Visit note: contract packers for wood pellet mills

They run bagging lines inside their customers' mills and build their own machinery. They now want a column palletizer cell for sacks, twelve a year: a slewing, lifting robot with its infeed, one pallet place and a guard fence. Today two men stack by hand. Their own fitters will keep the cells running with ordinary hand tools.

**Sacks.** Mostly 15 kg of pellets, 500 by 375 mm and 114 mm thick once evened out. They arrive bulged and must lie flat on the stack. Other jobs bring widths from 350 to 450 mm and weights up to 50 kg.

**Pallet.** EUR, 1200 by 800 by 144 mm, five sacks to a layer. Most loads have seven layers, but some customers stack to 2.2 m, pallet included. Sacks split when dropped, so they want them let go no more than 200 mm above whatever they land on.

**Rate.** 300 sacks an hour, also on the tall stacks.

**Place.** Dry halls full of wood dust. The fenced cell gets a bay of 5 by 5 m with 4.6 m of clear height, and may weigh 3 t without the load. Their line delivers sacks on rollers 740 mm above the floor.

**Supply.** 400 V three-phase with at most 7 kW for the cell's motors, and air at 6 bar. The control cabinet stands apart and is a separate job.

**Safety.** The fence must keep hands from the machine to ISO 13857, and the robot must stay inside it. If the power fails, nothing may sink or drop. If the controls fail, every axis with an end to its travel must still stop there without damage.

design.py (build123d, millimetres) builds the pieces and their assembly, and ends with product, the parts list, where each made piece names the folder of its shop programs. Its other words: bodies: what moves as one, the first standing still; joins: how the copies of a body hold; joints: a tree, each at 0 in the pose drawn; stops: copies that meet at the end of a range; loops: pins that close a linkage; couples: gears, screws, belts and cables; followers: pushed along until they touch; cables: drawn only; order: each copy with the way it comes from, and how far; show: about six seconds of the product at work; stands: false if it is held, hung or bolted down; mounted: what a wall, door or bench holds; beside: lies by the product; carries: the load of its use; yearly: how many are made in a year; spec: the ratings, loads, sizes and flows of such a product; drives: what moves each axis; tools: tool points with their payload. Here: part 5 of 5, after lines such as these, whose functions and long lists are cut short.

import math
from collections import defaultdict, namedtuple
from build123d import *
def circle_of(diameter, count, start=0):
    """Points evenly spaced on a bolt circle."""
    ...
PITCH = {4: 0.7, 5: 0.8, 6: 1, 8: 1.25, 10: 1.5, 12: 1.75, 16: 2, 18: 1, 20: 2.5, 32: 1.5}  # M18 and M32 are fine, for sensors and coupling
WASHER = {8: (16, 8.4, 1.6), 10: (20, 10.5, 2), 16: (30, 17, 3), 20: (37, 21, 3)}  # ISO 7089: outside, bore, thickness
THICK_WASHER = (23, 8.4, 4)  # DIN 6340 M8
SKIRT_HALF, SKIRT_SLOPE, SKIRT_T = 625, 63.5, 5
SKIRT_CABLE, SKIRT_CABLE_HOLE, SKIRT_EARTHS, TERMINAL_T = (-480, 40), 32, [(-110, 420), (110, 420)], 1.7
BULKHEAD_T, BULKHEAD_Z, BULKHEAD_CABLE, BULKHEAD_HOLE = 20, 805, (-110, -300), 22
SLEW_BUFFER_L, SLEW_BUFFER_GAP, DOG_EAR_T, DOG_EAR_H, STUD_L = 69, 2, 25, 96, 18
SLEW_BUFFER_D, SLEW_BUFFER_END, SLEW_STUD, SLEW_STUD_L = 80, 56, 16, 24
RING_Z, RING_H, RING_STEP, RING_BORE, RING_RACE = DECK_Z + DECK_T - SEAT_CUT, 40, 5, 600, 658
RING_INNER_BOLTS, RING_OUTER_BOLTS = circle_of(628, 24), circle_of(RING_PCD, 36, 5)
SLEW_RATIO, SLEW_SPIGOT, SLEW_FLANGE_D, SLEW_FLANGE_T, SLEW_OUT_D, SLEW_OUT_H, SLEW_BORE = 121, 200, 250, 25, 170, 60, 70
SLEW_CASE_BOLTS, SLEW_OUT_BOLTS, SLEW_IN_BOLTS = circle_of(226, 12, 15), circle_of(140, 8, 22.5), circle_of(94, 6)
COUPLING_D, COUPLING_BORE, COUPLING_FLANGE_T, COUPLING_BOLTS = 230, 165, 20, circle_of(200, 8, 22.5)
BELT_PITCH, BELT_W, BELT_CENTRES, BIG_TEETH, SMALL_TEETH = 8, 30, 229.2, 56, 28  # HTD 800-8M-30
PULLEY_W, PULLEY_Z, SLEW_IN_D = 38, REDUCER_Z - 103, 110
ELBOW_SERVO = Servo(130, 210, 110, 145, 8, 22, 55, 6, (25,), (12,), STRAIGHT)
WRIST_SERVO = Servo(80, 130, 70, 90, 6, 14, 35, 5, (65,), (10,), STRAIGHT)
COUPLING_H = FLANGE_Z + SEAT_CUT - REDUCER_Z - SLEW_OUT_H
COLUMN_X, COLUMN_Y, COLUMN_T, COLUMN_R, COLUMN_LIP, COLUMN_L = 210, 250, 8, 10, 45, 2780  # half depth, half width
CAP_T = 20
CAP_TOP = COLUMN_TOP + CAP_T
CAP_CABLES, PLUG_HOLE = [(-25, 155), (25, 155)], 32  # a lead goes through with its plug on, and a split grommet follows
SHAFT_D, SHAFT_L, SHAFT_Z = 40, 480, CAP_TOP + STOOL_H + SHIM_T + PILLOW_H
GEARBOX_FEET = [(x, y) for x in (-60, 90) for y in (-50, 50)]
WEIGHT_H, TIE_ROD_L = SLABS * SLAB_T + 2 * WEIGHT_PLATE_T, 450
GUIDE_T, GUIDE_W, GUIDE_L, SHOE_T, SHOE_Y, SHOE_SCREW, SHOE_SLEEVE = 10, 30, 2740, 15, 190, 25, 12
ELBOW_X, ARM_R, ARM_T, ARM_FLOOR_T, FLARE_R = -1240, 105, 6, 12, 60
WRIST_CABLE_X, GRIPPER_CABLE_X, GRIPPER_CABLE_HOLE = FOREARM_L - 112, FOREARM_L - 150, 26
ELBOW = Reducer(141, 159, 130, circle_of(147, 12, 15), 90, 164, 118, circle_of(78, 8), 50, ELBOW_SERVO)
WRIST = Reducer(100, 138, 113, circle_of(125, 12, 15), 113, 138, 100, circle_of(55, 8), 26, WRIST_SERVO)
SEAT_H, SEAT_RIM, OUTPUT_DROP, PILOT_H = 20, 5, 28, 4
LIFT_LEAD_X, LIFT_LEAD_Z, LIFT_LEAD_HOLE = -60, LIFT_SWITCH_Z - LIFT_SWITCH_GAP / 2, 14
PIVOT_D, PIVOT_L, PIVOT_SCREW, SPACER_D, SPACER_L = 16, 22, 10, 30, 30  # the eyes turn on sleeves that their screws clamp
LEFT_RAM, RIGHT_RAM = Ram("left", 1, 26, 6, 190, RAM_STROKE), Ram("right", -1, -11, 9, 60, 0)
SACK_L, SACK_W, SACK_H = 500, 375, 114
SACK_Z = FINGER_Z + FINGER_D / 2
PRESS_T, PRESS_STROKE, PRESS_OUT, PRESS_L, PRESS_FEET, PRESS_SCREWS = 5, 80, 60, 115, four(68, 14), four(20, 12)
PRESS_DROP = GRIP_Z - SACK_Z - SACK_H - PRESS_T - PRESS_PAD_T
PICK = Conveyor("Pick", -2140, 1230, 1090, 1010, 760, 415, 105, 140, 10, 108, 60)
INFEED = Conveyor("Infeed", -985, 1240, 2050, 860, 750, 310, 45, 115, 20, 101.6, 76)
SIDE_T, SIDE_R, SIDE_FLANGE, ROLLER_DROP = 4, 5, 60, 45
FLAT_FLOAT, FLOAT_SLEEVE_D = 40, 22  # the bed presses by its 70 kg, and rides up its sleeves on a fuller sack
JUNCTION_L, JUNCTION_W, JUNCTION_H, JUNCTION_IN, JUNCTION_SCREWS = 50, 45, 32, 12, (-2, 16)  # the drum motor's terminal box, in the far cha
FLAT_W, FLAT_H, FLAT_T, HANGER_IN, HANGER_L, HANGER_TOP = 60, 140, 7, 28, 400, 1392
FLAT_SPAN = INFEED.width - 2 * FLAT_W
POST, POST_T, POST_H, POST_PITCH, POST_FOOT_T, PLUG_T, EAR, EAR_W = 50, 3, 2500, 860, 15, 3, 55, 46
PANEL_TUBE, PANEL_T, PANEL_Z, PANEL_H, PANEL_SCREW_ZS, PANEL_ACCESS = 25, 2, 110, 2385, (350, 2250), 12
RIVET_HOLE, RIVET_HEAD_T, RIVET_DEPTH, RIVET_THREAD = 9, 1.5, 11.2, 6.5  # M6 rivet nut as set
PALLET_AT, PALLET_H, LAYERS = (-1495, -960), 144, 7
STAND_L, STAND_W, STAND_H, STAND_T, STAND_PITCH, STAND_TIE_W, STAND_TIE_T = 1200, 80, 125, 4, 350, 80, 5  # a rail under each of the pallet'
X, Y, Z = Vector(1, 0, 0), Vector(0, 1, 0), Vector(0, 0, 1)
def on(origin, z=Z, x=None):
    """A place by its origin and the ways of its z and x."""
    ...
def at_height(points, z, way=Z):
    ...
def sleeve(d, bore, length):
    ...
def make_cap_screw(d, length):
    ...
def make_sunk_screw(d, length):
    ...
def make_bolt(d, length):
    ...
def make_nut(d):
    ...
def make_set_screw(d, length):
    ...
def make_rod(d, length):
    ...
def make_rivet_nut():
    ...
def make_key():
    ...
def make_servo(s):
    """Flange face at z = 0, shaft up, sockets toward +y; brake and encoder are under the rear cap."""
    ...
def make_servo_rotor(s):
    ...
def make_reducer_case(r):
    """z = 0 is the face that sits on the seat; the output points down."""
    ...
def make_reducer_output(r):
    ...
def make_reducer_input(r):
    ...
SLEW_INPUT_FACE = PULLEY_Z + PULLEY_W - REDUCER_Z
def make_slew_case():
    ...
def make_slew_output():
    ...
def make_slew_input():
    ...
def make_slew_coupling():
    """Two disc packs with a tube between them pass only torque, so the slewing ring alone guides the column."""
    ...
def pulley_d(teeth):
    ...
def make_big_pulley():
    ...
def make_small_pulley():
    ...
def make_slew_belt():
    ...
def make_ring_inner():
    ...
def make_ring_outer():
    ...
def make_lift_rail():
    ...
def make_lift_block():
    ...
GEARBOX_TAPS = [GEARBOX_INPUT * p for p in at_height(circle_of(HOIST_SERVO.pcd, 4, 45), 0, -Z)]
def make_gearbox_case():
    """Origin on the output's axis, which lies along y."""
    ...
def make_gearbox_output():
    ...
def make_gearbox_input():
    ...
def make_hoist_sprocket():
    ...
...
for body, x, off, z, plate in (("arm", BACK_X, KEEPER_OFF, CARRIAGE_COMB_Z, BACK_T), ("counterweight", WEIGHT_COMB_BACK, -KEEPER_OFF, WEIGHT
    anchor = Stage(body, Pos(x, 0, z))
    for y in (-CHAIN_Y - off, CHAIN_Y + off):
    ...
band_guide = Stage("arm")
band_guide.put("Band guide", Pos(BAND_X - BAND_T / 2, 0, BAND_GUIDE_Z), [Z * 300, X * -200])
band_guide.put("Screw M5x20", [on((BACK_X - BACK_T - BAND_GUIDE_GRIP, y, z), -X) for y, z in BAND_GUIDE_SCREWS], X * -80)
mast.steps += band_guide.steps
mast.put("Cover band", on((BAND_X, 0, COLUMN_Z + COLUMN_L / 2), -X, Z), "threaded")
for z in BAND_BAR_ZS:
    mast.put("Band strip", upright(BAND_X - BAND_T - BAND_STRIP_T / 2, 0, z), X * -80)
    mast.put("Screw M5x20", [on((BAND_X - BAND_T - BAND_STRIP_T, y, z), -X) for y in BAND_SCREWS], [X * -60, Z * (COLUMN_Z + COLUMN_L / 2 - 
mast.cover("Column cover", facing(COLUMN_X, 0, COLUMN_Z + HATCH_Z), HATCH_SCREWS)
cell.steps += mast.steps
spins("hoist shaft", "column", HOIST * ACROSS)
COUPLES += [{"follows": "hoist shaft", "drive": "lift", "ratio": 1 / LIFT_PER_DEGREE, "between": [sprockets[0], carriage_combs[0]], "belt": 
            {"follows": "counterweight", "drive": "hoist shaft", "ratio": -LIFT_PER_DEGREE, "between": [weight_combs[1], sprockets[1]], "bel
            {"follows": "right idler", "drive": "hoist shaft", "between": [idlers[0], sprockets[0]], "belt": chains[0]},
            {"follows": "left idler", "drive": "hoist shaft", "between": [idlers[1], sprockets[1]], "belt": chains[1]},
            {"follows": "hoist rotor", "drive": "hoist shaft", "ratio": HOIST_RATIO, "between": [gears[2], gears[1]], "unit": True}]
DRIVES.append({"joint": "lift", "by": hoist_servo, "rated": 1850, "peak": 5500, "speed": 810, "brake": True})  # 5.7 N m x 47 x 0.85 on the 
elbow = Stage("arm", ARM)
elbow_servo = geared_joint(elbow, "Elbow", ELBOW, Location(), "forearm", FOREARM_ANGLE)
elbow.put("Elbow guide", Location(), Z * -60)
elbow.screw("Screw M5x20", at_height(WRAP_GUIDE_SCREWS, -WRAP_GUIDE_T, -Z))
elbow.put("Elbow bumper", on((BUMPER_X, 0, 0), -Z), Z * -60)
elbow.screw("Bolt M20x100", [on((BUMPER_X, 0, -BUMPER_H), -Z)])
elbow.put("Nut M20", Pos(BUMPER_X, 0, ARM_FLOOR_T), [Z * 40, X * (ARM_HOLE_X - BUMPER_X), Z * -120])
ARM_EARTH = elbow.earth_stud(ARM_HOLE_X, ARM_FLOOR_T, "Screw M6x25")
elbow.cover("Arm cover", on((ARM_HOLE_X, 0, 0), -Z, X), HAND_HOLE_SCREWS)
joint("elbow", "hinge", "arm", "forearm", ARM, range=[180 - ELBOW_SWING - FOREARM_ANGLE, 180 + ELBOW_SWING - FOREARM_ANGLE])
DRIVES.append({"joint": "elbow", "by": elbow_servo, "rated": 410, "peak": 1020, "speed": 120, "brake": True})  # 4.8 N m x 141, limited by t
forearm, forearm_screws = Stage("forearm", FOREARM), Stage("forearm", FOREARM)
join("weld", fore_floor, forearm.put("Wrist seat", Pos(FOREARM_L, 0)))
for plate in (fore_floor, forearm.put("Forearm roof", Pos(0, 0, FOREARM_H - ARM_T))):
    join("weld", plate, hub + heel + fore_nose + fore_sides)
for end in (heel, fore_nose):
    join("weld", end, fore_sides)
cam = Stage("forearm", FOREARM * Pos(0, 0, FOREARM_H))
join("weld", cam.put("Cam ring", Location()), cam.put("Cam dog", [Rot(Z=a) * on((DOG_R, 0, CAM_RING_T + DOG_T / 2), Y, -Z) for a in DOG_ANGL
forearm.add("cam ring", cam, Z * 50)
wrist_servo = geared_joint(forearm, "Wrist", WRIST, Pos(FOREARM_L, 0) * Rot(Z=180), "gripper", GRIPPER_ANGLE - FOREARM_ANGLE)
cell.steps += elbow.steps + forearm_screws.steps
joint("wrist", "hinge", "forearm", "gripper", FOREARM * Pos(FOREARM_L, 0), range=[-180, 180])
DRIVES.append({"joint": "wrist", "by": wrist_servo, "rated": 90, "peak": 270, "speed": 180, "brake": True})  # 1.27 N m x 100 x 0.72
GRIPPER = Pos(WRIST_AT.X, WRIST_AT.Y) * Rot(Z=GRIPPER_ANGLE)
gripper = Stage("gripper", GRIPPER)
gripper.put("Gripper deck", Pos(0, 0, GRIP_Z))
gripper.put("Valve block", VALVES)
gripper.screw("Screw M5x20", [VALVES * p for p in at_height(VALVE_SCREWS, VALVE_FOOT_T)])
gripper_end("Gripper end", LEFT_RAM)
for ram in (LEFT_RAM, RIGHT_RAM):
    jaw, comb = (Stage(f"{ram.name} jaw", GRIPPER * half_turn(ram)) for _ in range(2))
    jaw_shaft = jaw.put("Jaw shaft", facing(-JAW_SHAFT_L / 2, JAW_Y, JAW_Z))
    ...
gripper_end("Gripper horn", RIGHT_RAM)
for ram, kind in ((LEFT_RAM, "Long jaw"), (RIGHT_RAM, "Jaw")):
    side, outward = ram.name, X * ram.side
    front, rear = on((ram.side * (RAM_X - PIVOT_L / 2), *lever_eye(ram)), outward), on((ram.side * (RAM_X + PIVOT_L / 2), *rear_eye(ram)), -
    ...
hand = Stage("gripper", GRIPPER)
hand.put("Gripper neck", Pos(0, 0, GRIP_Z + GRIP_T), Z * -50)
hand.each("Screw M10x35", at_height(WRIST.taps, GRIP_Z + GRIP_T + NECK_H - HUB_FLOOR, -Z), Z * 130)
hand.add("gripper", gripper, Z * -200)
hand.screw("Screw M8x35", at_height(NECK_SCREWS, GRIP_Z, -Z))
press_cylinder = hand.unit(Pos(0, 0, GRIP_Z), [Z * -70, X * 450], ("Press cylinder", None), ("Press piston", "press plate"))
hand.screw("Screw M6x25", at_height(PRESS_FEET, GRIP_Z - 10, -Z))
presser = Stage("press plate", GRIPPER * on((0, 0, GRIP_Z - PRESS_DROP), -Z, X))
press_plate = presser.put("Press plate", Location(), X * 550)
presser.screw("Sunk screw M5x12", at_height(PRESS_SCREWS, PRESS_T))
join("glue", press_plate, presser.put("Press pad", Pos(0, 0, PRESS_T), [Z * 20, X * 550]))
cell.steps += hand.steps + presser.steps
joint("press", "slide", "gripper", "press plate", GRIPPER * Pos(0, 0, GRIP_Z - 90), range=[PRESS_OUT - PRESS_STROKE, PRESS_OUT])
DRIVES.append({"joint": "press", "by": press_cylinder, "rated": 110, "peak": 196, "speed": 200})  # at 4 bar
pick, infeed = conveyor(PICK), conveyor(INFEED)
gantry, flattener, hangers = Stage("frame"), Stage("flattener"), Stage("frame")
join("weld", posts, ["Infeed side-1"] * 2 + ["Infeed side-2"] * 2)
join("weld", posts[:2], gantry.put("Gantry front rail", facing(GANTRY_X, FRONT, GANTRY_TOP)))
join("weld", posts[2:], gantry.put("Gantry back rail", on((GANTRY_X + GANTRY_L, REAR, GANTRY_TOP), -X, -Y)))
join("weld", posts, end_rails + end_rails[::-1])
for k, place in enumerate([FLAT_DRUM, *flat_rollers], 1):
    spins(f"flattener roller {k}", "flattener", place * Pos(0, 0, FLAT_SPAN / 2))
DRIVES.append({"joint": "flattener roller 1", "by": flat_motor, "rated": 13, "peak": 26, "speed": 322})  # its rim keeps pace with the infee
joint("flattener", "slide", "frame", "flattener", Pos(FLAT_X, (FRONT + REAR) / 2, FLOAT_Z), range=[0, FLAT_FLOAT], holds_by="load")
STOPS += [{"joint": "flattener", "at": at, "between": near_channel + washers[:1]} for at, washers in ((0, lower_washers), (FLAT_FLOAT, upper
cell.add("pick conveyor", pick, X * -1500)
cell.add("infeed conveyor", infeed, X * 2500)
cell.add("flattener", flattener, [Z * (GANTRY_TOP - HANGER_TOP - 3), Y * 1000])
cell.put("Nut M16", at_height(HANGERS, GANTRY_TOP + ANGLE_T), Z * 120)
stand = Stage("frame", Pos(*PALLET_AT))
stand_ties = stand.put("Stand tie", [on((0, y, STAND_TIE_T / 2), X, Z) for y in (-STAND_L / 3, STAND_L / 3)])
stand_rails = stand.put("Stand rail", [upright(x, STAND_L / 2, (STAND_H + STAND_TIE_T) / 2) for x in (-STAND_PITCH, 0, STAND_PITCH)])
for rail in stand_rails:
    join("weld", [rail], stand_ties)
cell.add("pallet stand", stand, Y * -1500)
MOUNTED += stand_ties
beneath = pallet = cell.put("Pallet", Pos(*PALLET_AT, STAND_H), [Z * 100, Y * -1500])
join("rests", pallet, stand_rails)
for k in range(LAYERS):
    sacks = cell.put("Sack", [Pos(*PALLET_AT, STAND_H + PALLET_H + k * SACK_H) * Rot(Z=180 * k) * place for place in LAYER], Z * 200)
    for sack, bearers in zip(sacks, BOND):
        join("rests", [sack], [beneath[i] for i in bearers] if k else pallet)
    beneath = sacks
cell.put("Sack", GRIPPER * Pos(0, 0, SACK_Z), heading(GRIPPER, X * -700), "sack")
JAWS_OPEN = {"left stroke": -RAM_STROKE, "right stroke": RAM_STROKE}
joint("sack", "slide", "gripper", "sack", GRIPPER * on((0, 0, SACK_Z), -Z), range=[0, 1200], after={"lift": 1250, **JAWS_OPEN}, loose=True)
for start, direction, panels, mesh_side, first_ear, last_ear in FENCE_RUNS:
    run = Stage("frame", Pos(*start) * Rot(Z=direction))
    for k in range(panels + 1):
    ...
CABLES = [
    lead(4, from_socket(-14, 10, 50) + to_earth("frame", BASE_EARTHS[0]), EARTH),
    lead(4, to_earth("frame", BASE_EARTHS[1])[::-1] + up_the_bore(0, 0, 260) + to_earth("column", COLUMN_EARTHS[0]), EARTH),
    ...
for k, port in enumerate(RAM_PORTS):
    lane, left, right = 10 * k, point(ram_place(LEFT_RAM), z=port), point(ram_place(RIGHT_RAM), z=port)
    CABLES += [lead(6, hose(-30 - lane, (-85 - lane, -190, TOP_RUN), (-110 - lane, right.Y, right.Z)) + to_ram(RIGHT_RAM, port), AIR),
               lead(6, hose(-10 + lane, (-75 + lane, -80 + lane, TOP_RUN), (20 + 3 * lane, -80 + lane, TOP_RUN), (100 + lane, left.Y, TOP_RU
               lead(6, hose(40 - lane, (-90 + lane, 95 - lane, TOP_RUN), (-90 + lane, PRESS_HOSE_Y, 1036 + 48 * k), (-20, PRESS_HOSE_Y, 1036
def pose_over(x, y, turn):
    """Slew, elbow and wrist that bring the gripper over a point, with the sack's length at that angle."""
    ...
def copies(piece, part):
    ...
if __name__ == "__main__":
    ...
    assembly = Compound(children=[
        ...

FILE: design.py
        *copies("Elbow rotor", make_servo_rotor(ELBOW_SERVO)),  # Elbow rotor
        *copies("Wrist servo", make_servo(WRIST_SERVO)),  # Wrist servo
        *copies("Wrist rotor", make_servo_rotor(WRIST_SERVO)),  # Wrist rotor
        *copies("Slew reducer case", make_slew_case()),  # Slew reducer case
        *copies("Slew reducer output", make_slew_output()),  # Slew reducer output
        *copies("Slew reducer input", make_slew_input()),  # Slew reducer input
        *copies("Slew coupling", make_slew_coupling()),  # Slew coupling
        *copies("Big pulley", make_big_pulley()),  # Big pulley
        *copies("Small pulley", make_small_pulley()),  # Small pulley
        *copies("Slew belt", make_slew_belt()),  # Slew belt
        *copies("Slewing ring inner", make_ring_inner()),  # Slewing ring inner
        *copies("Slewing ring outer", make_ring_outer()),  # Slewing ring outer
        *copies("Lift rail", make_lift_rail()),  # Lift rail
        *copies("Lift block", make_lift_block()),  # Lift block
        *copies("Gearbox case", make_gearbox_case()),  # Gearbox case
        *copies("Gearbox output", make_gearbox_output()),  # Gearbox output
        *copies("Gearbox input", make_gearbox_input()),  # Gearbox input
        *copies("Hoist sprocket", make_hoist_sprocket()),  # Hoist sprocket
        *copies("Idler sprocket", make_idler_sprocket()),  # Idler sprocket
        *copies("Idler bearing", make_idler_bearing()),  # Idler bearing
        *copies("Lift chain", make_lift_chain()),  # Lift chain
        *copies("Pillow block", make_pillow_block()),  # Pillow block
        *copies("Pillow block ring", make_pillow_ring()),  # Pillow block ring
        *copies("Key", make_key()),  # Key
        *copies("Buffer", make_buffer()),  # Buffer
        *copies("Buffer rod", make_buffer_rod()),  # Buffer rod
        *copies("Slew buffer", make_slew_buffer()),  # Slew buffer
        *copies("Elbow bumper", make_elbow_bumper()),  # Elbow bumper
        *copies("Cover band", make_cover_band()),  # Cover band
        *copies("Elbow reducer case", make_reducer_case(ELBOW)),  # Elbow reducer case
        *copies("Elbow reducer output", make_reducer_output(ELBOW)),  # Elbow reducer output
        *copies("Elbow reducer input", make_reducer_input(ELBOW)),  # Elbow reducer input
        *copies("Wrist reducer case", make_reducer_case(WRIST)),  # Wrist reducer case
        *copies("Wrist reducer output", make_reducer_output(WRIST)),  # Wrist reducer output
        *copies("Wrist reducer input", make_reducer_input(WRIST)),  # Wrist reducer input
        *copies("Limit switch", make_limit_switch()),  # Limit switch
        *copies("Switch plunger", make_switch_plunger()),  # Switch plunger
        *copies("End sensor", make_end_sensor()),  # End sensor
        *copies("Power coupling", make_coupling(32)),  # Power coupling
        *copies("Signal coupling", make_coupling(18)),  # Signal coupling
        *copies("Air coupling", make_coupling(18)),  # Air coupling
        *copies("Grommet 14", make_grommet(LIFT_LEAD_HOLE, 7, COLUMN_T)),  # Grommet 14
        *copies("Grommet 22", make_grommet(BULKHEAD_HOLE, 14, BULKHEAD_T)),  # Grommet 22
        *copies("Grommet 26", make_grommet(GRIPPER_CABLE_HOLE, 21, ARM_T)),  # Grommet 26
        *copies("Grommet 32", make_grommet(SKIRT_CABLE_HOLE, 25, SKIRT_T)),  # Grommet 32
        *copies("Cap grommet", make_grommet(PLUG_HOLE, 14, CAP_T)),  # Cap grommet
        *copies("Wrist grommet", make_grommet(PLUG_HOLE, 11, ARM_T)),  # Wrist grommet
        *copies("Earth terminal", make_earth_terminal()),  # Earth terminal
        *copies("Cable clamp", make_cable_clamp()),  # Cable clamp
        *copies("Chain bracket", make_chain_bracket()),  # Chain bracket
        *copies("Conduit clamp", make_conduit_clamp()),  # Conduit clamp
        *copies("Rivet nut", make_rivet_nut()),  # Rivet nut
        *copies("Base socket", make_base_socket()),  # Base socket
        *copies("Sack sensor", make_sack_sensor()),  # Sack sensor
        *copies("Valve block", make_valve_block()),  # Valve block
        *copies("Jaw cylinder", make_jaw_barrel()),  # Jaw cylinder
        *copies("Jaw piston", make_jaw_piston(RIGHT_RAM)),  # Jaw piston
        *copies("Long jaw cylinder", make_jaw_barrel()),  # Long jaw cylinder
        *copies("Long jaw piston", make_jaw_piston(LEFT_RAM)),  # Long jaw piston
        *copies("Press cylinder", make_press_barrel()),  # Press cylinder
        *copies("Press piston", make_press_piston()),  # Press piston
        *copies("Jaw bush", make_jaw_bush()),  # Jaw bush
        *copies("Long spacer", sleeve(SPACER_D, PIVOT_SCREW + 0.2, SPACER_L)),  # Long spacer
        *copies("Pivot sleeve", sleeve(PIVOT_D - 0.04, PIVOT_SCREW + 0.05, PIVOT_L)),  # Pivot sleeve
        *copies("Pick roller axle", make_axle(PICK.width - 2 * SIDE_T)),  # Pick roller axle
        *copies("Pick roller", make_roller(PICK)),  # Pick roller
        *copies("Pick drum motor axle", make_motor_axle(PICK.width - 2 * SIDE_T)),  # Pick drum motor axle
        *copies("Pick drum motor", make_roller(PICK)),  # Pick drum motor
        *copies("Pick chain", make_roller_chain(PICK)),  # Pick chain
        *copies("Infeed roller axle", make_axle(INFEED.width - 2 * SIDE_T)),  # Infeed roller axle
        *copies("Infeed roller", make_roller(INFEED)),  # Infeed roller
        *copies("Infeed drum motor axle", make_motor_axle(INFEED.width - 2 * SIDE_T)),  # Infeed drum motor axle
        *copies("Infeed drum motor", make_roller(INFEED)),  # Infeed drum motor
        *copies("Infeed chain", make_roller_chain(INFEED)),  # Infeed chain
        *copies("Flattener axle", make_axle(FLAT_SPAN)),  # Flattener axle
        *copies("Flattener roller", make_flattener_roller()),  # Flattener roller
        *copies("Flattener end roller", make_flattener_drum()),  # Flattener end roller
        *copies("Flattener motor axle", make_flattener_drum_axle()),  # Flattener motor axle
        *copies("Terminal box", make_terminal_box()),  # Terminal box
        *copies("Levelling foot", make_levelling_foot()),  # Levelling foot
        *copies("Post cap", make_tube_plug(POST, POST_T)),  # Post cap
        *copies("Panel plug", make_tube_plug(PANEL_TUBE, PANEL_T)),  # Panel plug
        *copies("Mesh", make_mesh()),  # Mesh
        *copies("Pallet", make_pallet()),  # Pallet
        *copies("Sack", make_sack()),  # Sack
        *copies("Tie rod", make_rod(16, TIE_ROD_L)),  # Tie rod
        *copies("Hanger rod", make_rod(16, HANGER_L)),  # Hanger rod
        *copies("Shoe sleeve", sleeve(SHOE_SLEEVE, 8.2, SHOE_T)),  # Shoe sleeve
        *copies("Float sleeve", sleeve(FLOAT_SLEEVE_D, 16.2, FLAT_T + FLAT_FLOAT)),  # Float sleeve
        *copies("Washer M8", sleeve(*WASHER[8])),  # Washer M8
        *copies("Large washer M8", sleeve(*THICK_WASHER)),  # Large washer M8
        *copies("Washer M10", sleeve(*WASHER[10])),  # Washer M10
        *copies("Washer M16", sleeve(*WASHER[16])),  # Washer M16
        *copies("Washer M20", sleeve(*WASHER[20])),  # Washer M20
        *copies("Nut M6", make_nut(6)),  # Nut M6
        *copies("Nut M8", make_nut(8)),  # Nut M8
        *copies("Nut M10", make_nut(10)),  # Nut M10
        *copies("Nut M16", make_nut(16)),  # Nut M16
        *copies("Nut M20", make_nut(20)),  # Nut M20
        *copies("Bolt M10x80", make_bolt(10, 80)),  # Bolt M10x80
        *copies("Bolt M16x120", make_bolt(16, 120)),  # Bolt M16x120
        *copies("Bolt M20x50", make_bolt(20, 50)),  # Bolt M20x50
        *copies("Bolt M20x90", make_bolt(20, 90)),  # Bolt M20x90
        *copies("Bolt M20x100", make_bolt(20, 100)),  # Bolt M20x100
        *copies("Screw M4x12", make_cap_screw(4, 12)),  # Screw M4x12
        *copies("Screw M5x12", make_cap_screw(5, 12)),  # Screw M5x12
        *copies("Screw M5x16", make_cap_screw(5, 16)),  # Screw M5x16
        *copies("Screw M5x20", make_cap_screw(5, 20)),  # Screw M5x20
        *copies("Screw M5x30", make_cap_screw(5, 30)),  # Screw M5x30
        *copies("Screw M5x35", make_cap_screw(5, 35)),  # Screw M5x35
        *copies("Screw M5x45", make_cap_screw(5, 45)),  # Screw M5x45
        *copies("Screw M5x60", make_cap_screw(5, 60)),  # Screw M5x60
        *copies("Screw M6x10", make_cap_screw(6, 10)),  # Screw M6x10
        *copies("Screw M6x16", make_cap_screw(6, 16)),  # Screw M6x16
        *copies("Screw M6x25", make_cap_screw(6, 25)),  # Screw M6x25
        *copies("Screw M6x35", make_cap_screw(6, 35)),  # Screw M6x35
        *copies("Screw M6x50", make_cap_screw(6, 50)),  # Screw M6x50
        *copies("Screw M8x20", make_cap_screw(8, 20)),  # Screw M8x20
        *copies("Screw M8x25", make_cap_screw(8, 25)),  # Screw M8x25
        *copies("Screw M8x30", make_cap_screw(8, 30)),  # Screw M8x30
        *copies("Screw M8x35", make_cap_screw(8, 35)),  # Screw M8x35
        *copies("Screw M8x40", make_cap_screw(8, 40)),  # Screw M8x40
        *copies("Screw M10x35", make_cap_screw(10, 35)),  # Screw M10x35
        *copies("Screw M10x40", make_cap_screw(10, 40)),  # Screw M10x40
        *copies("Screw M10x45", make_cap_screw(10, 45)),  # Screw M10x45
        *copies("Screw M10x70", make_cap_screw(10, 70)),  # Screw M10x70
        *copies("Screw M10x120", make_cap_screw(10, 120)),  # Screw M10x120
        *copies("Screw M12x35", make_cap_screw(12, 35)),  # Screw M12x35
        *copies("Screw M12x40", make_cap_screw(12, 40)),  # Screw M12x40
        *copies("Set screw M6x20", make_set_screw(6, 20)),  # Set screw M6x20
        *copies("Set screw M8x8", make_set_screw(8, 8)),  # Set screw M8x8
        *copies("Set screw M10x25", make_set_screw(10, 25)),  # Set screw M10x25
        *copies("Sunk screw M5x12", make_sunk_screw(5, 12)),  # Sunk screw M5x12
        *copies("Sunk screw M8x35", make_sunk_screw(8, 35)),  # Sunk screw M8x35
    ])

# ================================================================ product
BLUE, BLACK, YELLOW, GREY, DARK, GUNMETAL = (f"#{colour} paint" for colour in ("1d4ca4", "202020", "e2e236", "c6c6c6", "303034", "5c5c5c"))
ZINC, STEEL, ANODISED = "zinc steel", "steel", "anodised aluminium"
S235, S355, ALUMINIUM = "mild steel S235", "structural steel S355", "aluminium 6061-T6"
UNITS = {
    "slew servo": "AC servo motor 130, 400 V 2 kW, 6.4 N m at 3000 rpm, with 24 V brake and safety-rated absolute encoder",
    "hoist servo": "AC servo motor 110, 400 V 1.8 kW, 5.7 N m at 3000 rpm, with 24 V brake of 10 N m and safety-rated absolute encoder",
    "elbow servo": "AC servo motor 130, 400 V 1.5 kW, 4.8 N m at 3000 rpm, with 24 V brake and safety-rated absolute encoder",
    "wrist servo": "AC servo motor 80, 400 V 0.4 kW, 1.27 N m at 3000 rpm, with 24 V brake and safety-rated absolute encoder",
    "slew reducer": "hollow cycloidal reducer, sealed, 121 to 1, 980 N m, bore 70",
    "elbow reducer": "cycloidal reducer with motor flange, sealed, 141 to 1, 412 N m, tilting 1660 N m, 3330 in an emergency stop",
    "wrist reducer": "strain wave reducer, gearhead 32 with crossed roller bearing, 100 to 1, 137 N m",
    "gearbox": "helical-worm gearbox, 47 to 1, 480 N m, hollow shaft 40, servo flange 110",
    "slewing ring": "four-point ball slewing bearing 600 x 720 x 45, sealed, without teeth",
    "rail": "profile rail and carriage 35, flanged, 2760 long, 49.5 kN",
    "idler": "idler sprocket 16B-1, 30 teeth, with sealed ball bearing, bore 20",
    "pillow block": "pillow block bearing unit P208 for a 40 mm shaft",
    "switch": "roller plunger limit switch 24 V 3 A, spring return, normally closed, trips at 2 of 7 mm, IP67",
    "coupling": "flanged double disc-pack coupling 230 x 140, hollow, no backlash, 3500 N m, takes 1.5 mm offset and 1 degree a pack",
    "buffer": "hydraulic shock absorber, 25 mm stroke, 200 J a stroke, spring return, stud M12",
    "jaw cylinder": "compact ISO air cylinder 63 x 50, cushioned, with rear eye, 60 mm rod extension and rod eye, magnetic piston, 1870 N at 6 bar",
    "long jaw cylinder": "compact ISO air cylinder 63 x 50, cushioned, with rear eye, 190 mm rod extension and rod eye, magnetic piston, 1870 N at 6 bar",
    "press cylinder": "guided air cylinder 25 x 80 with foot flange, 295 N at 6 bar",
    "pick roller": "conveyor roller 60 x 1002 on ball bearings, twin sprocket 08B, 14 teeth",
    "infeed roller": "conveyor roller 76 x 852 on ball bearings, twin sprocket 08B, 14 teeth",
    "pick drum motor": "geared drum motor 60 x 1002, 24 V 100 W, twin sprocket 08B, 14 teeth, axle with flats",
    "infeed drum motor": "geared drum motor 76 x 852, 24 V 100 W, twin sprocket 08B, 14 teeth, axle with flats",
    "flattener drum motor": "geared drum motor 165 x 740, 24 V 100 W, 0.46 m/s",
    "flattener roller": "conveyor roller 133 x 740 on ball bearings",
}


def made(folder, finish, material=S235):
    return {"folder": folder, "material": material, "finish": finish}


def bought(name, finish, grams, material="steel", **more):
    return {"bought": name, "material": material, "finish": finish, "grams": grams, **more}


def tapped(d, depth, places, male=False):
    return [{"male": male, "d": d, "pitch": PITCH[d], "from": listed(p.position), "to": listed(point(p, z=-depth))} for p in places]


def case_threads(r):
    return tapped(6, 18, at_height(r.bolts, 0, -Z)) + tapped(r.servo.screw, 15, at_height(circle_of(r.servo.pcd, 4, 45), r.height))


def axle_threads(length):
    return tapped(8, 20, [on((0, 0, 0), -Z), Pos(0, 0, length)])


PIECES = {
    "Anchor pad": made("anchor_pad", BLACK),
    "Outrigger": made("outrigger", BLACK),
    "Base skirt": made("base_skirt", BLACK),
    "Cable skirt": made("cable_skirt", BLACK),
    "Base rail": made("base_rail", BLACK),
    "Pedestal foot": made("pedestal_foot", BLUE),
    "Drum": made("drum", BLUE),
    "Drum cover": made("drum_cover", BLUE),
    "Stool shim": made("stool_shim", STEEL),
    "Column cover": made("column_cover", BLUE),
    "Arm cover": made("arm_cover", BLUE),
    "Chain keeper": made("chain_keeper", ZINC),
    "Pedestal rib": made("pedestal_rib", BLUE),
    "Stop gusset": made("stop_gusset", DARK),
    "Stop seat": made("stop_seat", DARK),
    "Slew stop": made("slew_stop", DARK, S355),
    "Bulkhead": made("bulkhead", BLUE),
    "Deck ring": made("deck_ring", BLUE),
    "Motor plate": made("motor_plate", ZINC),
    "Motor post": made("motor_post", BLUE),
    "Belt lug": made("belt_lug", BLUE),
    "Column flange": made("column_flange", BLUE),
    "Column left": made("column_left", BLUE),
    "Column right": made("column_right", BLUE),
    "Rail wall": made("rail_wall", BLUE),
    "Rail pad": made("rail_pad", BLUE),
    "Trough side": made("trough_side", BLUE),
    "Plug shelf": made("plug_shelf", BLUE),
    "Cap bar": made("cap_bar", BLUE),
    "Weight guide": made("weight_guide", BLUE),
    "Band bar": made("band_bar", BLUE),
    "Band strip": made("band_strip", BLUE),
    "Idler lug": made("idler_lug", BLUE),
    "Switch plate": made("switch_plate", BLUE),
    "Switch spacer": made("switch_spacer", BLUE),
    "Column cap": made("column_cap", BLUE),
    "Bearing stool": made("bearing_stool", BLUE),
    "Hoist shaft": made("hoist_shaft", "bright steel", "steel C45"),
    "Chain comb": made("chain_comb", BLUE, S355),
    "Jack lug": made("jack_lug", BLUE),
    "Keeper post": made("keeper_post", BLUE),
    "Weight slab": made("weight_slab", BLUE),
    "Weight plate": made("weight_plate", BLUE),
    "Weight hanger": made("weight_hanger", BLUE),
    "Weight shoe": made("weight_shoe", "white plastic", "acetal (POM)"),
    "Carriage plate": made("carriage_plate", BLUE),
    "Carriage rib": made("carriage_rib", BLUE),
    "Band guide": made("band_guide", "black plastic", "PA12"),
    "Carriage cheek": made("carriage_cheek", BLUE),
    "Root plate": made("root_plate", BLUE),
    "Lift cam": made("lift_cam", DARK),
    "Lift cam step": made("lift_cam_step", DARK),
    "Slew cam": made("slew_cam", BLUE),
    "Slew dog": made("slew_dog", BLUE, S355),
    "Dog ear": made("dog_ear", BLUE, S355),
    "Arm floor": made("arm_floor", BLUE),
    "Elbow guide": made("elbow_guide", "black plastic", "PA12"),
    "Arm roof": made("arm_roof", BLUE),
    "Arm side": made("arm_side", BLUE),
    "Arm switch side": made("arm_switch_side", BLUE),
    "Arm nose": made("arm_nose", BLUE),
    "Arm flare": made("arm_flare", BLUE),
    "Elbow seat": made("elbow_seat", BLUE),
    "Wrist seat": made("wrist_seat", BLUE),
    "Forearm hub": made("forearm_hub", BLUE),
    "Forearm floor": made("forearm_floor", BLUE),
    "Forearm roof": made("forearm_roof", BLUE),
    "Forearm side": made("forearm_side", BLUE),
    "Forearm heel": made("forearm_heel", BLUE),
    "Forearm nose": made("forearm_nose", BLUE),
    "Cam ring": made("cam_ring", DARK),
    "Cam dog": made("cam_dog", DARK),
    "Gripper neck": made("gripper_neck", ANODISED, ALUMINIUM),
    "Gripper deck": made("gripper_deck", GUNMETAL, ALUMINIUM),
    "Gripper end": made("gripper_end", GUNMETAL, ALUMINIUM),
    "Gripper horn": made("gripper_horn", GUNMETAL, ALUMINIUM),
    "Jaw shaft": made("jaw_shaft", ZINC, S355),
    "Jaw crank": made("jaw_crank", ZINC),
    "Jaw arm": made("jaw_arm", ZINC),
    "Jaw rail": made("jaw_rail", ZINC),
    "Finger": made("finger", ZINC, S355),
    "Jaw rod": made("jaw_rod", ZINC, S355),
    "Jaw lever": made("jaw_lever", ZINC),
    "Press plate": made("press_plate", GUNMETAL, ALUMINIUM),
    "Press pad": made("press_pad", "black rubber", "rubber NR"),
    "Pick side": made("pick_side", BLUE),
    "Infeed side": made("infeed_side", BLUE),
    "Pick leg": made("pick_leg", BLUE),
    "Infeed leg": made("infeed_leg", BLUE),
    "Pick brace": made("pick_brace", BLUE),
    "Infeed brace": made("infeed_brace", BLUE),
    "Pick tie": made("pick_tie", BLUE),
    "Sensor bar": made("sensor_bar", BLUE),
    "Infeed tie": made("infeed_tie", BLUE),
    "Leg plate": made("leg_plate", BLUE),
    "Gantry post": made("gantry_post", BLUE),
    "Gantry front rail": made("gantry_front_rail", BLUE),
    "Gantry back rail": made("gantry_back_rail", BLUE),
    "Gantry end rail": made("gantry_end_rail", BLUE),
    "Flattener channel": made("flattener_channel", BLUE),
    "Flattener far channel": made("flattener_far_channel", BLUE),
    "Fence post": made("fence_post", YELLOW),
    "Post foot": made("post_foot", YELLOW),
    "Corner foot": made("corner_foot", YELLOW),
    "Panel upright": made("panel_upright", GREY),
    "Panel rail": made("panel_rail", GREY),
    "Kick plate": made("kick_plate", GREY),
    "Gap strip": made("gap_strip", YELLOW),
    "Stand rail": made("stand_rail", YELLOW),
    "Stand tie": made("stand_tie", YELLOW),
    "Torque arm": made("torque_arm", ZINC),
    "Slew servo": bought(UNITS["slew servo"], GUNMETAL, 8200),
    "Slew rotor": bought(UNITS["slew servo"], STEEL, 2200),
    "Hoist servo": bought(UNITS["hoist servo"], GUNMETAL, 6300),
    "Hoist rotor": bought(UNITS["hoist servo"], STEEL, 1700),
    "Elbow servo": bought(UNITS["elbow servo"], GUNMETAL, 7400),
    "Elbow rotor": bought(UNITS["elbow servo"], STEEL, 1900),
    "Wrist servo": bought(UNITS["wrist servo"], GUNMETAL, 2100),
    "Wrist rotor": bought(UNITS["wrist servo"], STEEL, 400),
    "Slew reducer case": bought(UNITS["slew reducer"], GUNMETAL, 9000),
    "Slew reducer output": bought(UNITS["slew reducer"], STEEL, 9500, threads=tapped(12, 24, at_height(SLEW_OUT_BOLTS, SLEW_OUT_H))),
    "Slew reducer input": bought(UNITS["slew reducer"], STEEL, 1300, threads=tapped(6, 16, at_height(SLEW_IN_BOLTS, SLEW_INPUT_FACE, -Z))),
    "Slew coupling": bought(UNITS["coupling"], STEEL, 14000, threads=tapped(12, COUPLING_FLANGE_T, at_height(COUPLING_BOLTS, COUPLING_H))),
    "Big pulley": bought("timing pulley HTD 8M, 56 teeth, 30 mm belt, bore 80, register 110, six holes", ANODISED, 1070, "aluminium"),
    "Small pulley": bought("timing pulley HTD 8M, 28 teeth, 30 mm belt, bore 22, keyway", STEEL, 950, threads=tapped(6, 23, [on((0, pulley_d(SMALL_TEETH) / 2, PULLEY_W / 2), Y)])),
    "Slew belt": bought("toothed belt HTD 800-8M-30", "black rubber", 140, "rubber"),
    "Slewing ring inner": bought(UNITS["slewing ring"], STEEL, 17000),
    "Slewing ring outer": bought(UNITS["slewing ring"], STEEL, 19500, threads=tapped(10, 30, at_height(RING_OUTER_BOLTS, RING_H + RING_STEP))),
    "Lift rail": bought(UNITS["rail"], "ground steel", 17400),
    "Lift block": bought(UNITS["rail"], "ground steel", 1560),
    "Gearbox case": bought(UNITS["gearbox"], GUNMETAL, 27000, "cast iron", threads=tapped(8, 15, GEARBOX_TAPS) + tapped(12, 24, at_height(GEARBOX_FEET, CAP_TOP - SHAFT_Z, -Z))),
    "Gearbox output": bought(UNITS["gearbox"], STEEL, 6000),
    "Gearbox input": bought(UNITS["gearbox"], STEEL, 2100),
    "Hoist sprocket": bought("sprocket 16B-1, 30 teeth, bore 40, keyway 12", "blackened steel", 7100, threads=tapped(10, 30, [on((0, 50, 27), Y)])),
    "Idler sprocket": bought(UNITS["idler"], STEEL, 5400),
    "Idler bearing": bought(UNITS["idler"], STEEL, 180),
    "Lift chain": bought("roller chain 16B-1, simplex, 246 pitches", "bright steel", 16900),
    "Pillow block": bought(UNITS["pillow block"], "#1f9fc0 paint", 1720, "cast iron"),
    "Pillow block ring": bought(UNITS["pillow block"], STEEL, 280, threads=tapped(8, 6, [on((26, 0, 23), X)])),
    "Key": bought("parallel key DIN 6885 A 12 x 8 x 45", STEEL, 32),
    "Buffer": bought(UNITS["buffer"], "blackened steel", 300, threads=tapped(12, STUD_L, [Location()], male=True)),
    "Buffer rod": bought(UNITS["buffer"], "chrome", 45),
    "Slew buffer": bought("elastomer stop buffer 80 x 69, stud M16, 32 mm stroke, 830 J", "black rubber", 320, "TPU", threads=tapped(SLEW_STUD, SLEW_STUD_L, [Location()], male=True)),
    "Elbow bumper": bought("polyurethane bumper 110 x 65, 90 Shore A, bonded on a steel hub, bore 20.5", "black rubber", 1400),
    "Cover band": bought("ribbed rubber belting, band 360 x 3, cut and punched", "#333333 plastic", 3600, "rubber"),
    "Elbow reducer case": bought(UNITS["elbow reducer"], GUNMETAL, 5200, threads=case_threads(ELBOW)),
    "Elbow reducer output": bought(UNITS["elbow reducer"], STEEL, 3600, threads=tapped(10, 20, at_height(ELBOW.taps, -SEAT_H - OUTPUT_DROP, -Z))),
    "Elbow reducer input": bought(UNITS["elbow reducer"], STEEL, 400),
    "Wrist reducer case": bought(UNITS["wrist reducer"], GUNMETAL, 3000, threads=case_threads(WRIST)),
    "Wrist reducer output": bought(UNITS["wrist reducer"], STEEL, 1500, threads=tapped(10, 20, at_height(WRIST.taps, -SEAT_H - OUTPUT_DROP, -Z))),
    "Wrist reducer input": bought(UNITS["wrist reducer"], STEEL, 400),
    "Limit switch": bought(UNITS["switch"], GREY, 110, "PBT"),
    "Switch plunger": bought(UNITS["switch"], STEEL, 35),
    "End sensor": bought("fail-safe inductive sensor M18 x 1, 24 V, 8 mm range, with plug", STEEL, 90, threads=tapped(18, END_SENSOR_L, [Location()], male=True)),
    "Power coupling": bought("keyed M23 hybrid bulkhead connector with its plugs, 630 V 20 A", "nickel", 260, "brass", threads=tapped(32, 12, [Location()], male=True)),
    "Signal coupling": bought("keyed M12 bulkhead connector with its plugs, 60 V 4 A", "nickel", 60, "brass", threads=tapped(18, 12, [Location()], male=True)),
    "Air coupling": bought("bulkhead quick coupling for 8 mm air tube", "nickel", 70, "brass", threads=tapped(18, 12, [Location()], male=True)),
    "Grommet 14": bought("rubber grommet for a 14 mm hole", "black rubber", 2, "rubber"),
    "Grommet 22": bought("rubber grommet for a 22 mm hole", "black rubber", 8, "rubber"),
    "Grommet 26": bought("rubber grommet for a 26 mm hole", "black rubber", 3, "rubber"),
    "Grommet 32": bought("rubber grommet for a 32 mm hole", "black rubber", 4, "rubber"),
    "Cap grommet": bought("split rubber grommet for a 32 mm hole in 20 mm plate", "black rubber", 19, "rubber"),
    "Wrist grommet": bought("split rubber grommet for a 32 mm hole in 6 mm plate", "black rubber", 9, "rubber"),
    "Earth terminal": bought("bare ring terminal 6 mm2, M6", "tin", 2, "copper"),
    "Cable clamp": bought("split strain relief clamp for five cables, rubber lined", "black plastic", 45, "PA6"),
    "Chain bracket": bought("end bracket with strain relief, for an energy chain 44 x 28, R 75, 1390 long", "black plastic", 40, "PA6"),
    "Conduit clamp": bought("clamp for 25 mm corrugated conduit, with M6 insert", "black plastic", 25, "PA6", threads=tapped(6, 11, [on((0, 0, 0), -Z)])),
    "Rivet nut": bought("blind rivet nut M6, flat head, steel, as set in a 3 mm wall", ZINC, 4, threads=tapped(6, RIVET_THREAD, [Pos(0, 0, RIVET_THREAD - RIVET_DEPTH)])),
    "Base socket": bought("modular heavy-duty connector, size 24B bulkhead housing, 400 V 40 A, with signal and air modules", GREY, 420, "aluminium"),
    "Sack sensor": bought("diffuse photoelectric sensor 24 V, 600 mm", "black plastic", 50, "ABS"),
    "Valve block": bought("valve terminal, three 5/3 closed-centre valves 24 V 1 W, one with a pressure regulator, IO-Link", GUNMETAL, 620, "aluminium"),
    "Jaw cylinder": bought(UNITS["jaw cylinder"], ANODISED, 1330, "aluminium"),
    "Jaw piston": bought(UNITS["jaw cylinder"], "chrome", 780),
    "Long jaw cylinder": bought(UNITS["long jaw cylinder"], ANODISED, 1330, "aluminium"),
    "Long jaw piston": bought(UNITS["long jaw cylinder"], "chrome", 1100),
    "Press cylinder": bought(UNITS["press cylinder"], ANODISED, 1050, "aluminium"),
    "Press piston": bought(UNITS["press cylinder"], "chrome", 720, threads=tapped(5, 12, at_height(PRESS_SCREWS, -PRESS_DROP, -Z))),
    "Jaw bush": bought("oiled bronze collar bush ISO 2795 20/26 x 15", "bronze", 28, "sintered bronze"),
    "Long spacer": bought("spacer sleeve 10.2 x 30 x 30", ZINC, 147),
    "Pivot sleeve": bought("hardened and ground sleeve 10 x 16 x 22", "ground steel", 21),
    "Pick roller axle": bought(UNITS["pick roller"], ZINC, 1750, threads=axle_threads(PICK.width - 2 * SIDE_T)),
    "Pick roller": bought(UNITS["pick roller"], GUNMETAL, 3200),
    "Pick drum motor axle": bought(UNITS["pick drum motor"], ZINC, 1750, threads=axle_threads(PICK.width - 2 * SIDE_T)),
    "Pick drum motor": bought(UNITS["pick drum motor"], GUNMETAL, 6200),
    "Pick chain": bought("roller chain 08B-1, simplex, 31 pitches", STEEL, 270),
    "Infeed roller axle": bought(UNITS["infeed roller"], ZINC, 1500, threads=axle_threads(INFEED.width - 2 * SIDE_T)),
    "Infeed roller": bought(UNITS["infeed roller"], GUNMETAL, 3600),
    "Infeed drum motor axle": bought(UNITS["infeed drum motor"], ZINC, 1500, threads=axle_threads(INFEED.width - 2 * SIDE_T)),
    "Infeed drum motor": bought(UNITS["infeed drum motor"], GUNMETAL, 6600),
    "Infeed chain": bought("roller chain 08B-1, simplex, 30 pitches", STEEL, 270),
    "Flattener axle": bought(UNITS["flattener roller"], ZINC, 1300, threads=axle_threads(FLAT_SPAN)),
    "Flattener roller": bought(UNITS["flattener roller"], "#8a8a88 paint", 7800),
    "Flattener end roller": bought(UNITS["flattener drum motor"], BLUE, 14000),
    "Flattener motor axle": bought(UNITS["flattener drum motor"], ZINC, 10000, threads=tapped(8, 20, FLAT_AXLE_TAPS)),
    "Terminal box": bought("terminal box 50 x 45 x 32, IP65, 60 V 10 A, with two glands and M5 inserts", "black plastic", 70, "PA6",
                           threads=tapped(5, 11, [on((x, 0, 0), -Z) for x in JUNCTION_SCREWS])),
    "Levelling foot": bought("steel levelling foot 110, M16 x 80", GUNMETAL, 900, threads=tapped(16, 80, [Pos(0, 0, 100)], male=True)),
    "Post cap": bought("ribbed plug for square tube 50 x 50 x 3", "#e2e236 plastic", 18, "LDPE"),
    "Panel plug": bought("ribbed plug for square tube 25 x 25 x 2", "#c6c6c6 plastic", 4, "LDPE"),
    "Mesh": bought("welded wire mesh 22 x 100 x 3, cut to 782 x 2375", GREY, 5650, S235),
    "Pallet": bought("EUR pallet 1200 x 800", "pine", 24000, "pine", prop=True),
    "Sack": bought("sack of wood pellets, 15 kg", "#cdb288 plastic", 15000, "LDPE", prop=True),
    "Tie rod": {"bought": "ROD M16x450"},
    "Hanger rod": {"bought": "ROD M16x400", "finish": "blackened steel"},
    "Shoe sleeve": bought("spacer sleeve 8.2 x 12 x 15", ZINC, 7),
    "Float sleeve": bought("spacer sleeve 16.2 x 22 x 47", "blackened steel", 64),
    "Washer M8": {"bought": "ISO7089 M8"},
    "Large washer M8": bought("hardened clamping washer DIN 6340, 8.4 x 23 x 4", "blackened steel", 11),
    "Washer M10": {"bought": "ISO7089 M10"},
    "Washer M16": {"bought": "ISO7089 M16"},
    "Washer M20": {"bought": "ISO7089 M20"},
    "Nut M6": {"bought": "ISO4032 M6"},
    "Nut M8": {"bought": "ISO4032 M8"},
    "Nut M10": {"bought": "ISO4032 M10"},
    "Nut M16": {"bought": "ISO4032 M16"},
    "Nut M20": {"bought": "ISO4032 M20"},
    "Bolt M10x80": {"bought": "ISO4017 M10x80"},
    "Bolt M16x120": {"bought": "ISO4017 M16x120"},
    "Bolt M20x50": {"bought": "ISO4017 M20x50"},
    "Bolt M20x90": {"bought": "ISO4017 M20x90"},
    "Bolt M20x100": {"bought": "ISO4017 M20x100"},
    "Screw M4x12": {"bought": "ISO4762 M4x12"},
    "Screw M5x12": {"bought": "ISO4762 M5x12"},
    "Screw M5x16": {"bought": "ISO4762 M5x16"},
    "Screw M5x20": {"bought": "ISO4762 M5x20"},
    "Screw M5x30": {"bought": "ISO4762 M5x30"},
    "Screw M5x35": {"bought": "ISO4762 M5x35"},
    "Screw M5x45": {"bought": "ISO4762 M5x45"},
    "Screw M5x60": {"bought": "ISO4762 M5x60"},
    "Screw M6x10": {"bought": "ISO4762 M6x10"},
    "Screw M6x16": {"bought": "ISO4762 M6x16"},
    "Screw M6x25": {"bought": "ISO4762 M6x25"},
    "Screw M6x35": {"bought": "ISO4762 M6x35"},
    "Screw M6x50": {"bought": "ISO4762 M6x50"},
    "Screw M8x20": {"bought": "ISO4762 M8x20"},
    "Screw M8x25": {"bought": "ISO4762 M8x25"},
    "Screw M8x30": {"bought": "ISO4762 M8x30"},
    "Screw M8x35": {"bought": "ISO4762 M8x35"},
    "Screw M8x40": {"bought": "ISO4762 M8x40"},
    "Screw M10x35": {"bought": "ISO4762 M10x35"},
    "Screw M10x40": {"bought": "ISO4762 M10x40"},
    "Screw M10x45": {"bought": "ISO4762 M10x45"},
    "Screw M10x70": {"bought": "ISO4762 M10x70"},
    "Screw M10x120": {"bought": "ISO4762 M10x120"},
    "Screw M12x35": {"bought": "ISO4762 M12x35"},
    "Screw M12x40": {"bought": "ISO4762 M12x40"},
    "Set screw M6x20": {"bought": "ISO4026 M6x20"},
    "Set screw M8x8": {"bought": "ISO4026 M8x8"},
    "Set screw M10x25": {"bought": "ISO4026 M10x25"},
    "Sunk screw M5x12": {"bought": "ISO10642 M5x12"},
    "Sunk screw M8x35": {"bought": "ISO10642 M8x35"},
}

ON_ROLLERS = PICK.top - ROLLER_DROP + PICK.roller_d / 2 - SACK_Z + 0.5
ON_STACK, RELEASE, CLEAR_OF_STACK = STAND_H + PALLET_H + LAYERS * SACK_H - SACK_Z, SACK_H + 50, 1250  # the fingers swing open above the neighbouring sacks
OVER_ROLLERS = pose_over(PICK.x + PICK.length / 2 + 2 * PICK.pitch, INFEED.y + INFEED.width / 2, 180)
OVER_STACK = pose_over(PALLET_AT[0] + SACK_W / 2 + 3, PALLET_AT[1], 180)
AT_PICK, AT_RELEASE = {**OVER_ROLLERS, "lift": ON_ROLLERS}, {**OVER_STACK, "lift": ON_STACK + RELEASE}

product = {
    "name": "Column palletizer cell for sacks",
    "yearly": 12,
    "pieces": PIECES,

    "bodies": dict(BODIES),
    "joins": JOINS,  # MAG fillet and butt welds; the mesh is only tacked, and the tube plugs hold by their ribs
    "joints": JOINTS,
    "couples": COUPLES,
    "stops": STOPS,
    "loops": LOOPS,
    "followers": FOLLOWERS,
    "drives": DRIVES,
    # Sacks are let fall from 164 mm. The arm stops just above the column flange, so the first layer falls 197 mm, even with the pallet on its stand.
    "tools": [{"on": "Gripper deck-1", "at": listed(point(GRIPPER, z=SACK_Z + SACK_H / 2)), "payload_kg": 50}],
    # The cabinet (PLC, four servo drives with safe motion, safety PLC and relay, stop button, 24 V supply, air filter) stands apart and plugs into the base socket.
    # 400 V 3~, 16 A breaker, from the cabinet's drives; a hybrid cable carries each servo's power, earth, 24 V brake and encoder:
    #   slew 4.5 A (14 peak) 12 mm, elbow 3.5 A (11 peak) 12 mm, wrist 1.2 A (4 peak) 10 mm; hoist 4 A (12 peak) 12 mm, its encoder apart, 7 mm.
    #   Torsion cables run up to the plug shelf; from there on they are chain cables, rated for bends of 6 diameters.
    # Earth: 6 mm2 leads bond base, column, arm and forearm from stud to stud, across slew, lift and elbow.
    # 24 V DC, 20 A, fused by branch: four brakes 3 A (the drives' brake outputs), three drum motors 4.2 A each (7 mm, roller cards),
    #   valve terminal 0.3 A (6 mm, IO-Link master), sack sensor (5 mm, PLC input),
    #   three pairs of switches (a 5 mm Y-lead each) and the lift's two end sensors (5 mm each), on inputs of the safety PLC.
    # The straight arm is longer than the cell is wide: the safety PLC (PL d, ISO 10218-1 5.12.3) reads the four encoders and stops the drives
    #   in time for arm and gripper to halt 150 mm inside the fence. The lift's pair of switches checks its encoder in mid-travel.
    # The slew and elbow switches and the end sensors trip a braking distance before each end; beyond them it allows only a fifth of full speed.
    # Behind each end stands a buffer that takes the axis at full speed: slew 720 J, lift 330 J with the drive still pushing, elbow 290 J.
    # The stop button opens both channels of the safety relay: the drives brake, torque goes off, the brakes close and the valves trap the air.
    # The fence's two openings need light curtains on that relay; they are left out with the cabinet
    # Air, 6 bar: 8 mm tube to the valve terminal, 6 mm tubes to both ports of the three cylinders; the press is regulated to 4 bar.
    # Ties along the fixed runs, and the hoses' push-in fittings, are left out
    "cables": CABLES,
    "order": cell.steps,
    "show": [
        {"move": {**OVER_ROLLERS, "lift": 150}, "seconds": 1.4},
        {"move": {**AT_PICK, f"pick roller {PICK.rollers}": 240, f"infeed roller {INFEED.rollers}": 240, "flattener roller 1": -110}, "seconds": 0.7},
        {"move": {**AT_PICK, **JAWS_OPEN, "press": PRESS_OUT}, "seconds": 0.4},
        {"move": {**AT_PICK, "left stroke": 0, "right stroke": 0, "press": 0}, "seconds": 0.4},
        {"move": {**OVER_ROLLERS, "lift": 700}, "seconds": 1.4},
        {"move": {**OVER_STACK, "lift": 700}, "seconds": 2.5},
        {"move": AT_RELEASE, "seconds": 1.1},
        {"move": {**AT_RELEASE, **JAWS_OPEN, "press": PRESS_OUT}, "seconds": 0.4},
        {"move": {**AT_RELEASE, "sack": RELEASE - 0.5}, "seconds": 0.2},
        {"move": {**OVER_STACK, "lift": CLEAR_OF_STACK, "sack": CLEAR_OF_STACK - ON_STACK - 0.5}, "seconds": 2},
    ],
    "carries": [{"on": [f"Finger-{k + 1}" for k in range(len(PLACES["Finger"]))], "newtons": 500}],
    "stands": False,
    "mounted": MOUNTED,  # the floor anchors in their holes are left out
    "beside": stand_rails,  # they carry a full load, which stands on them by its own weight
    # 24 V comes in at the base socket beside the 400 V
    "spec": {"grams": 2600000, "volts": 400, "watts": 5900},
}
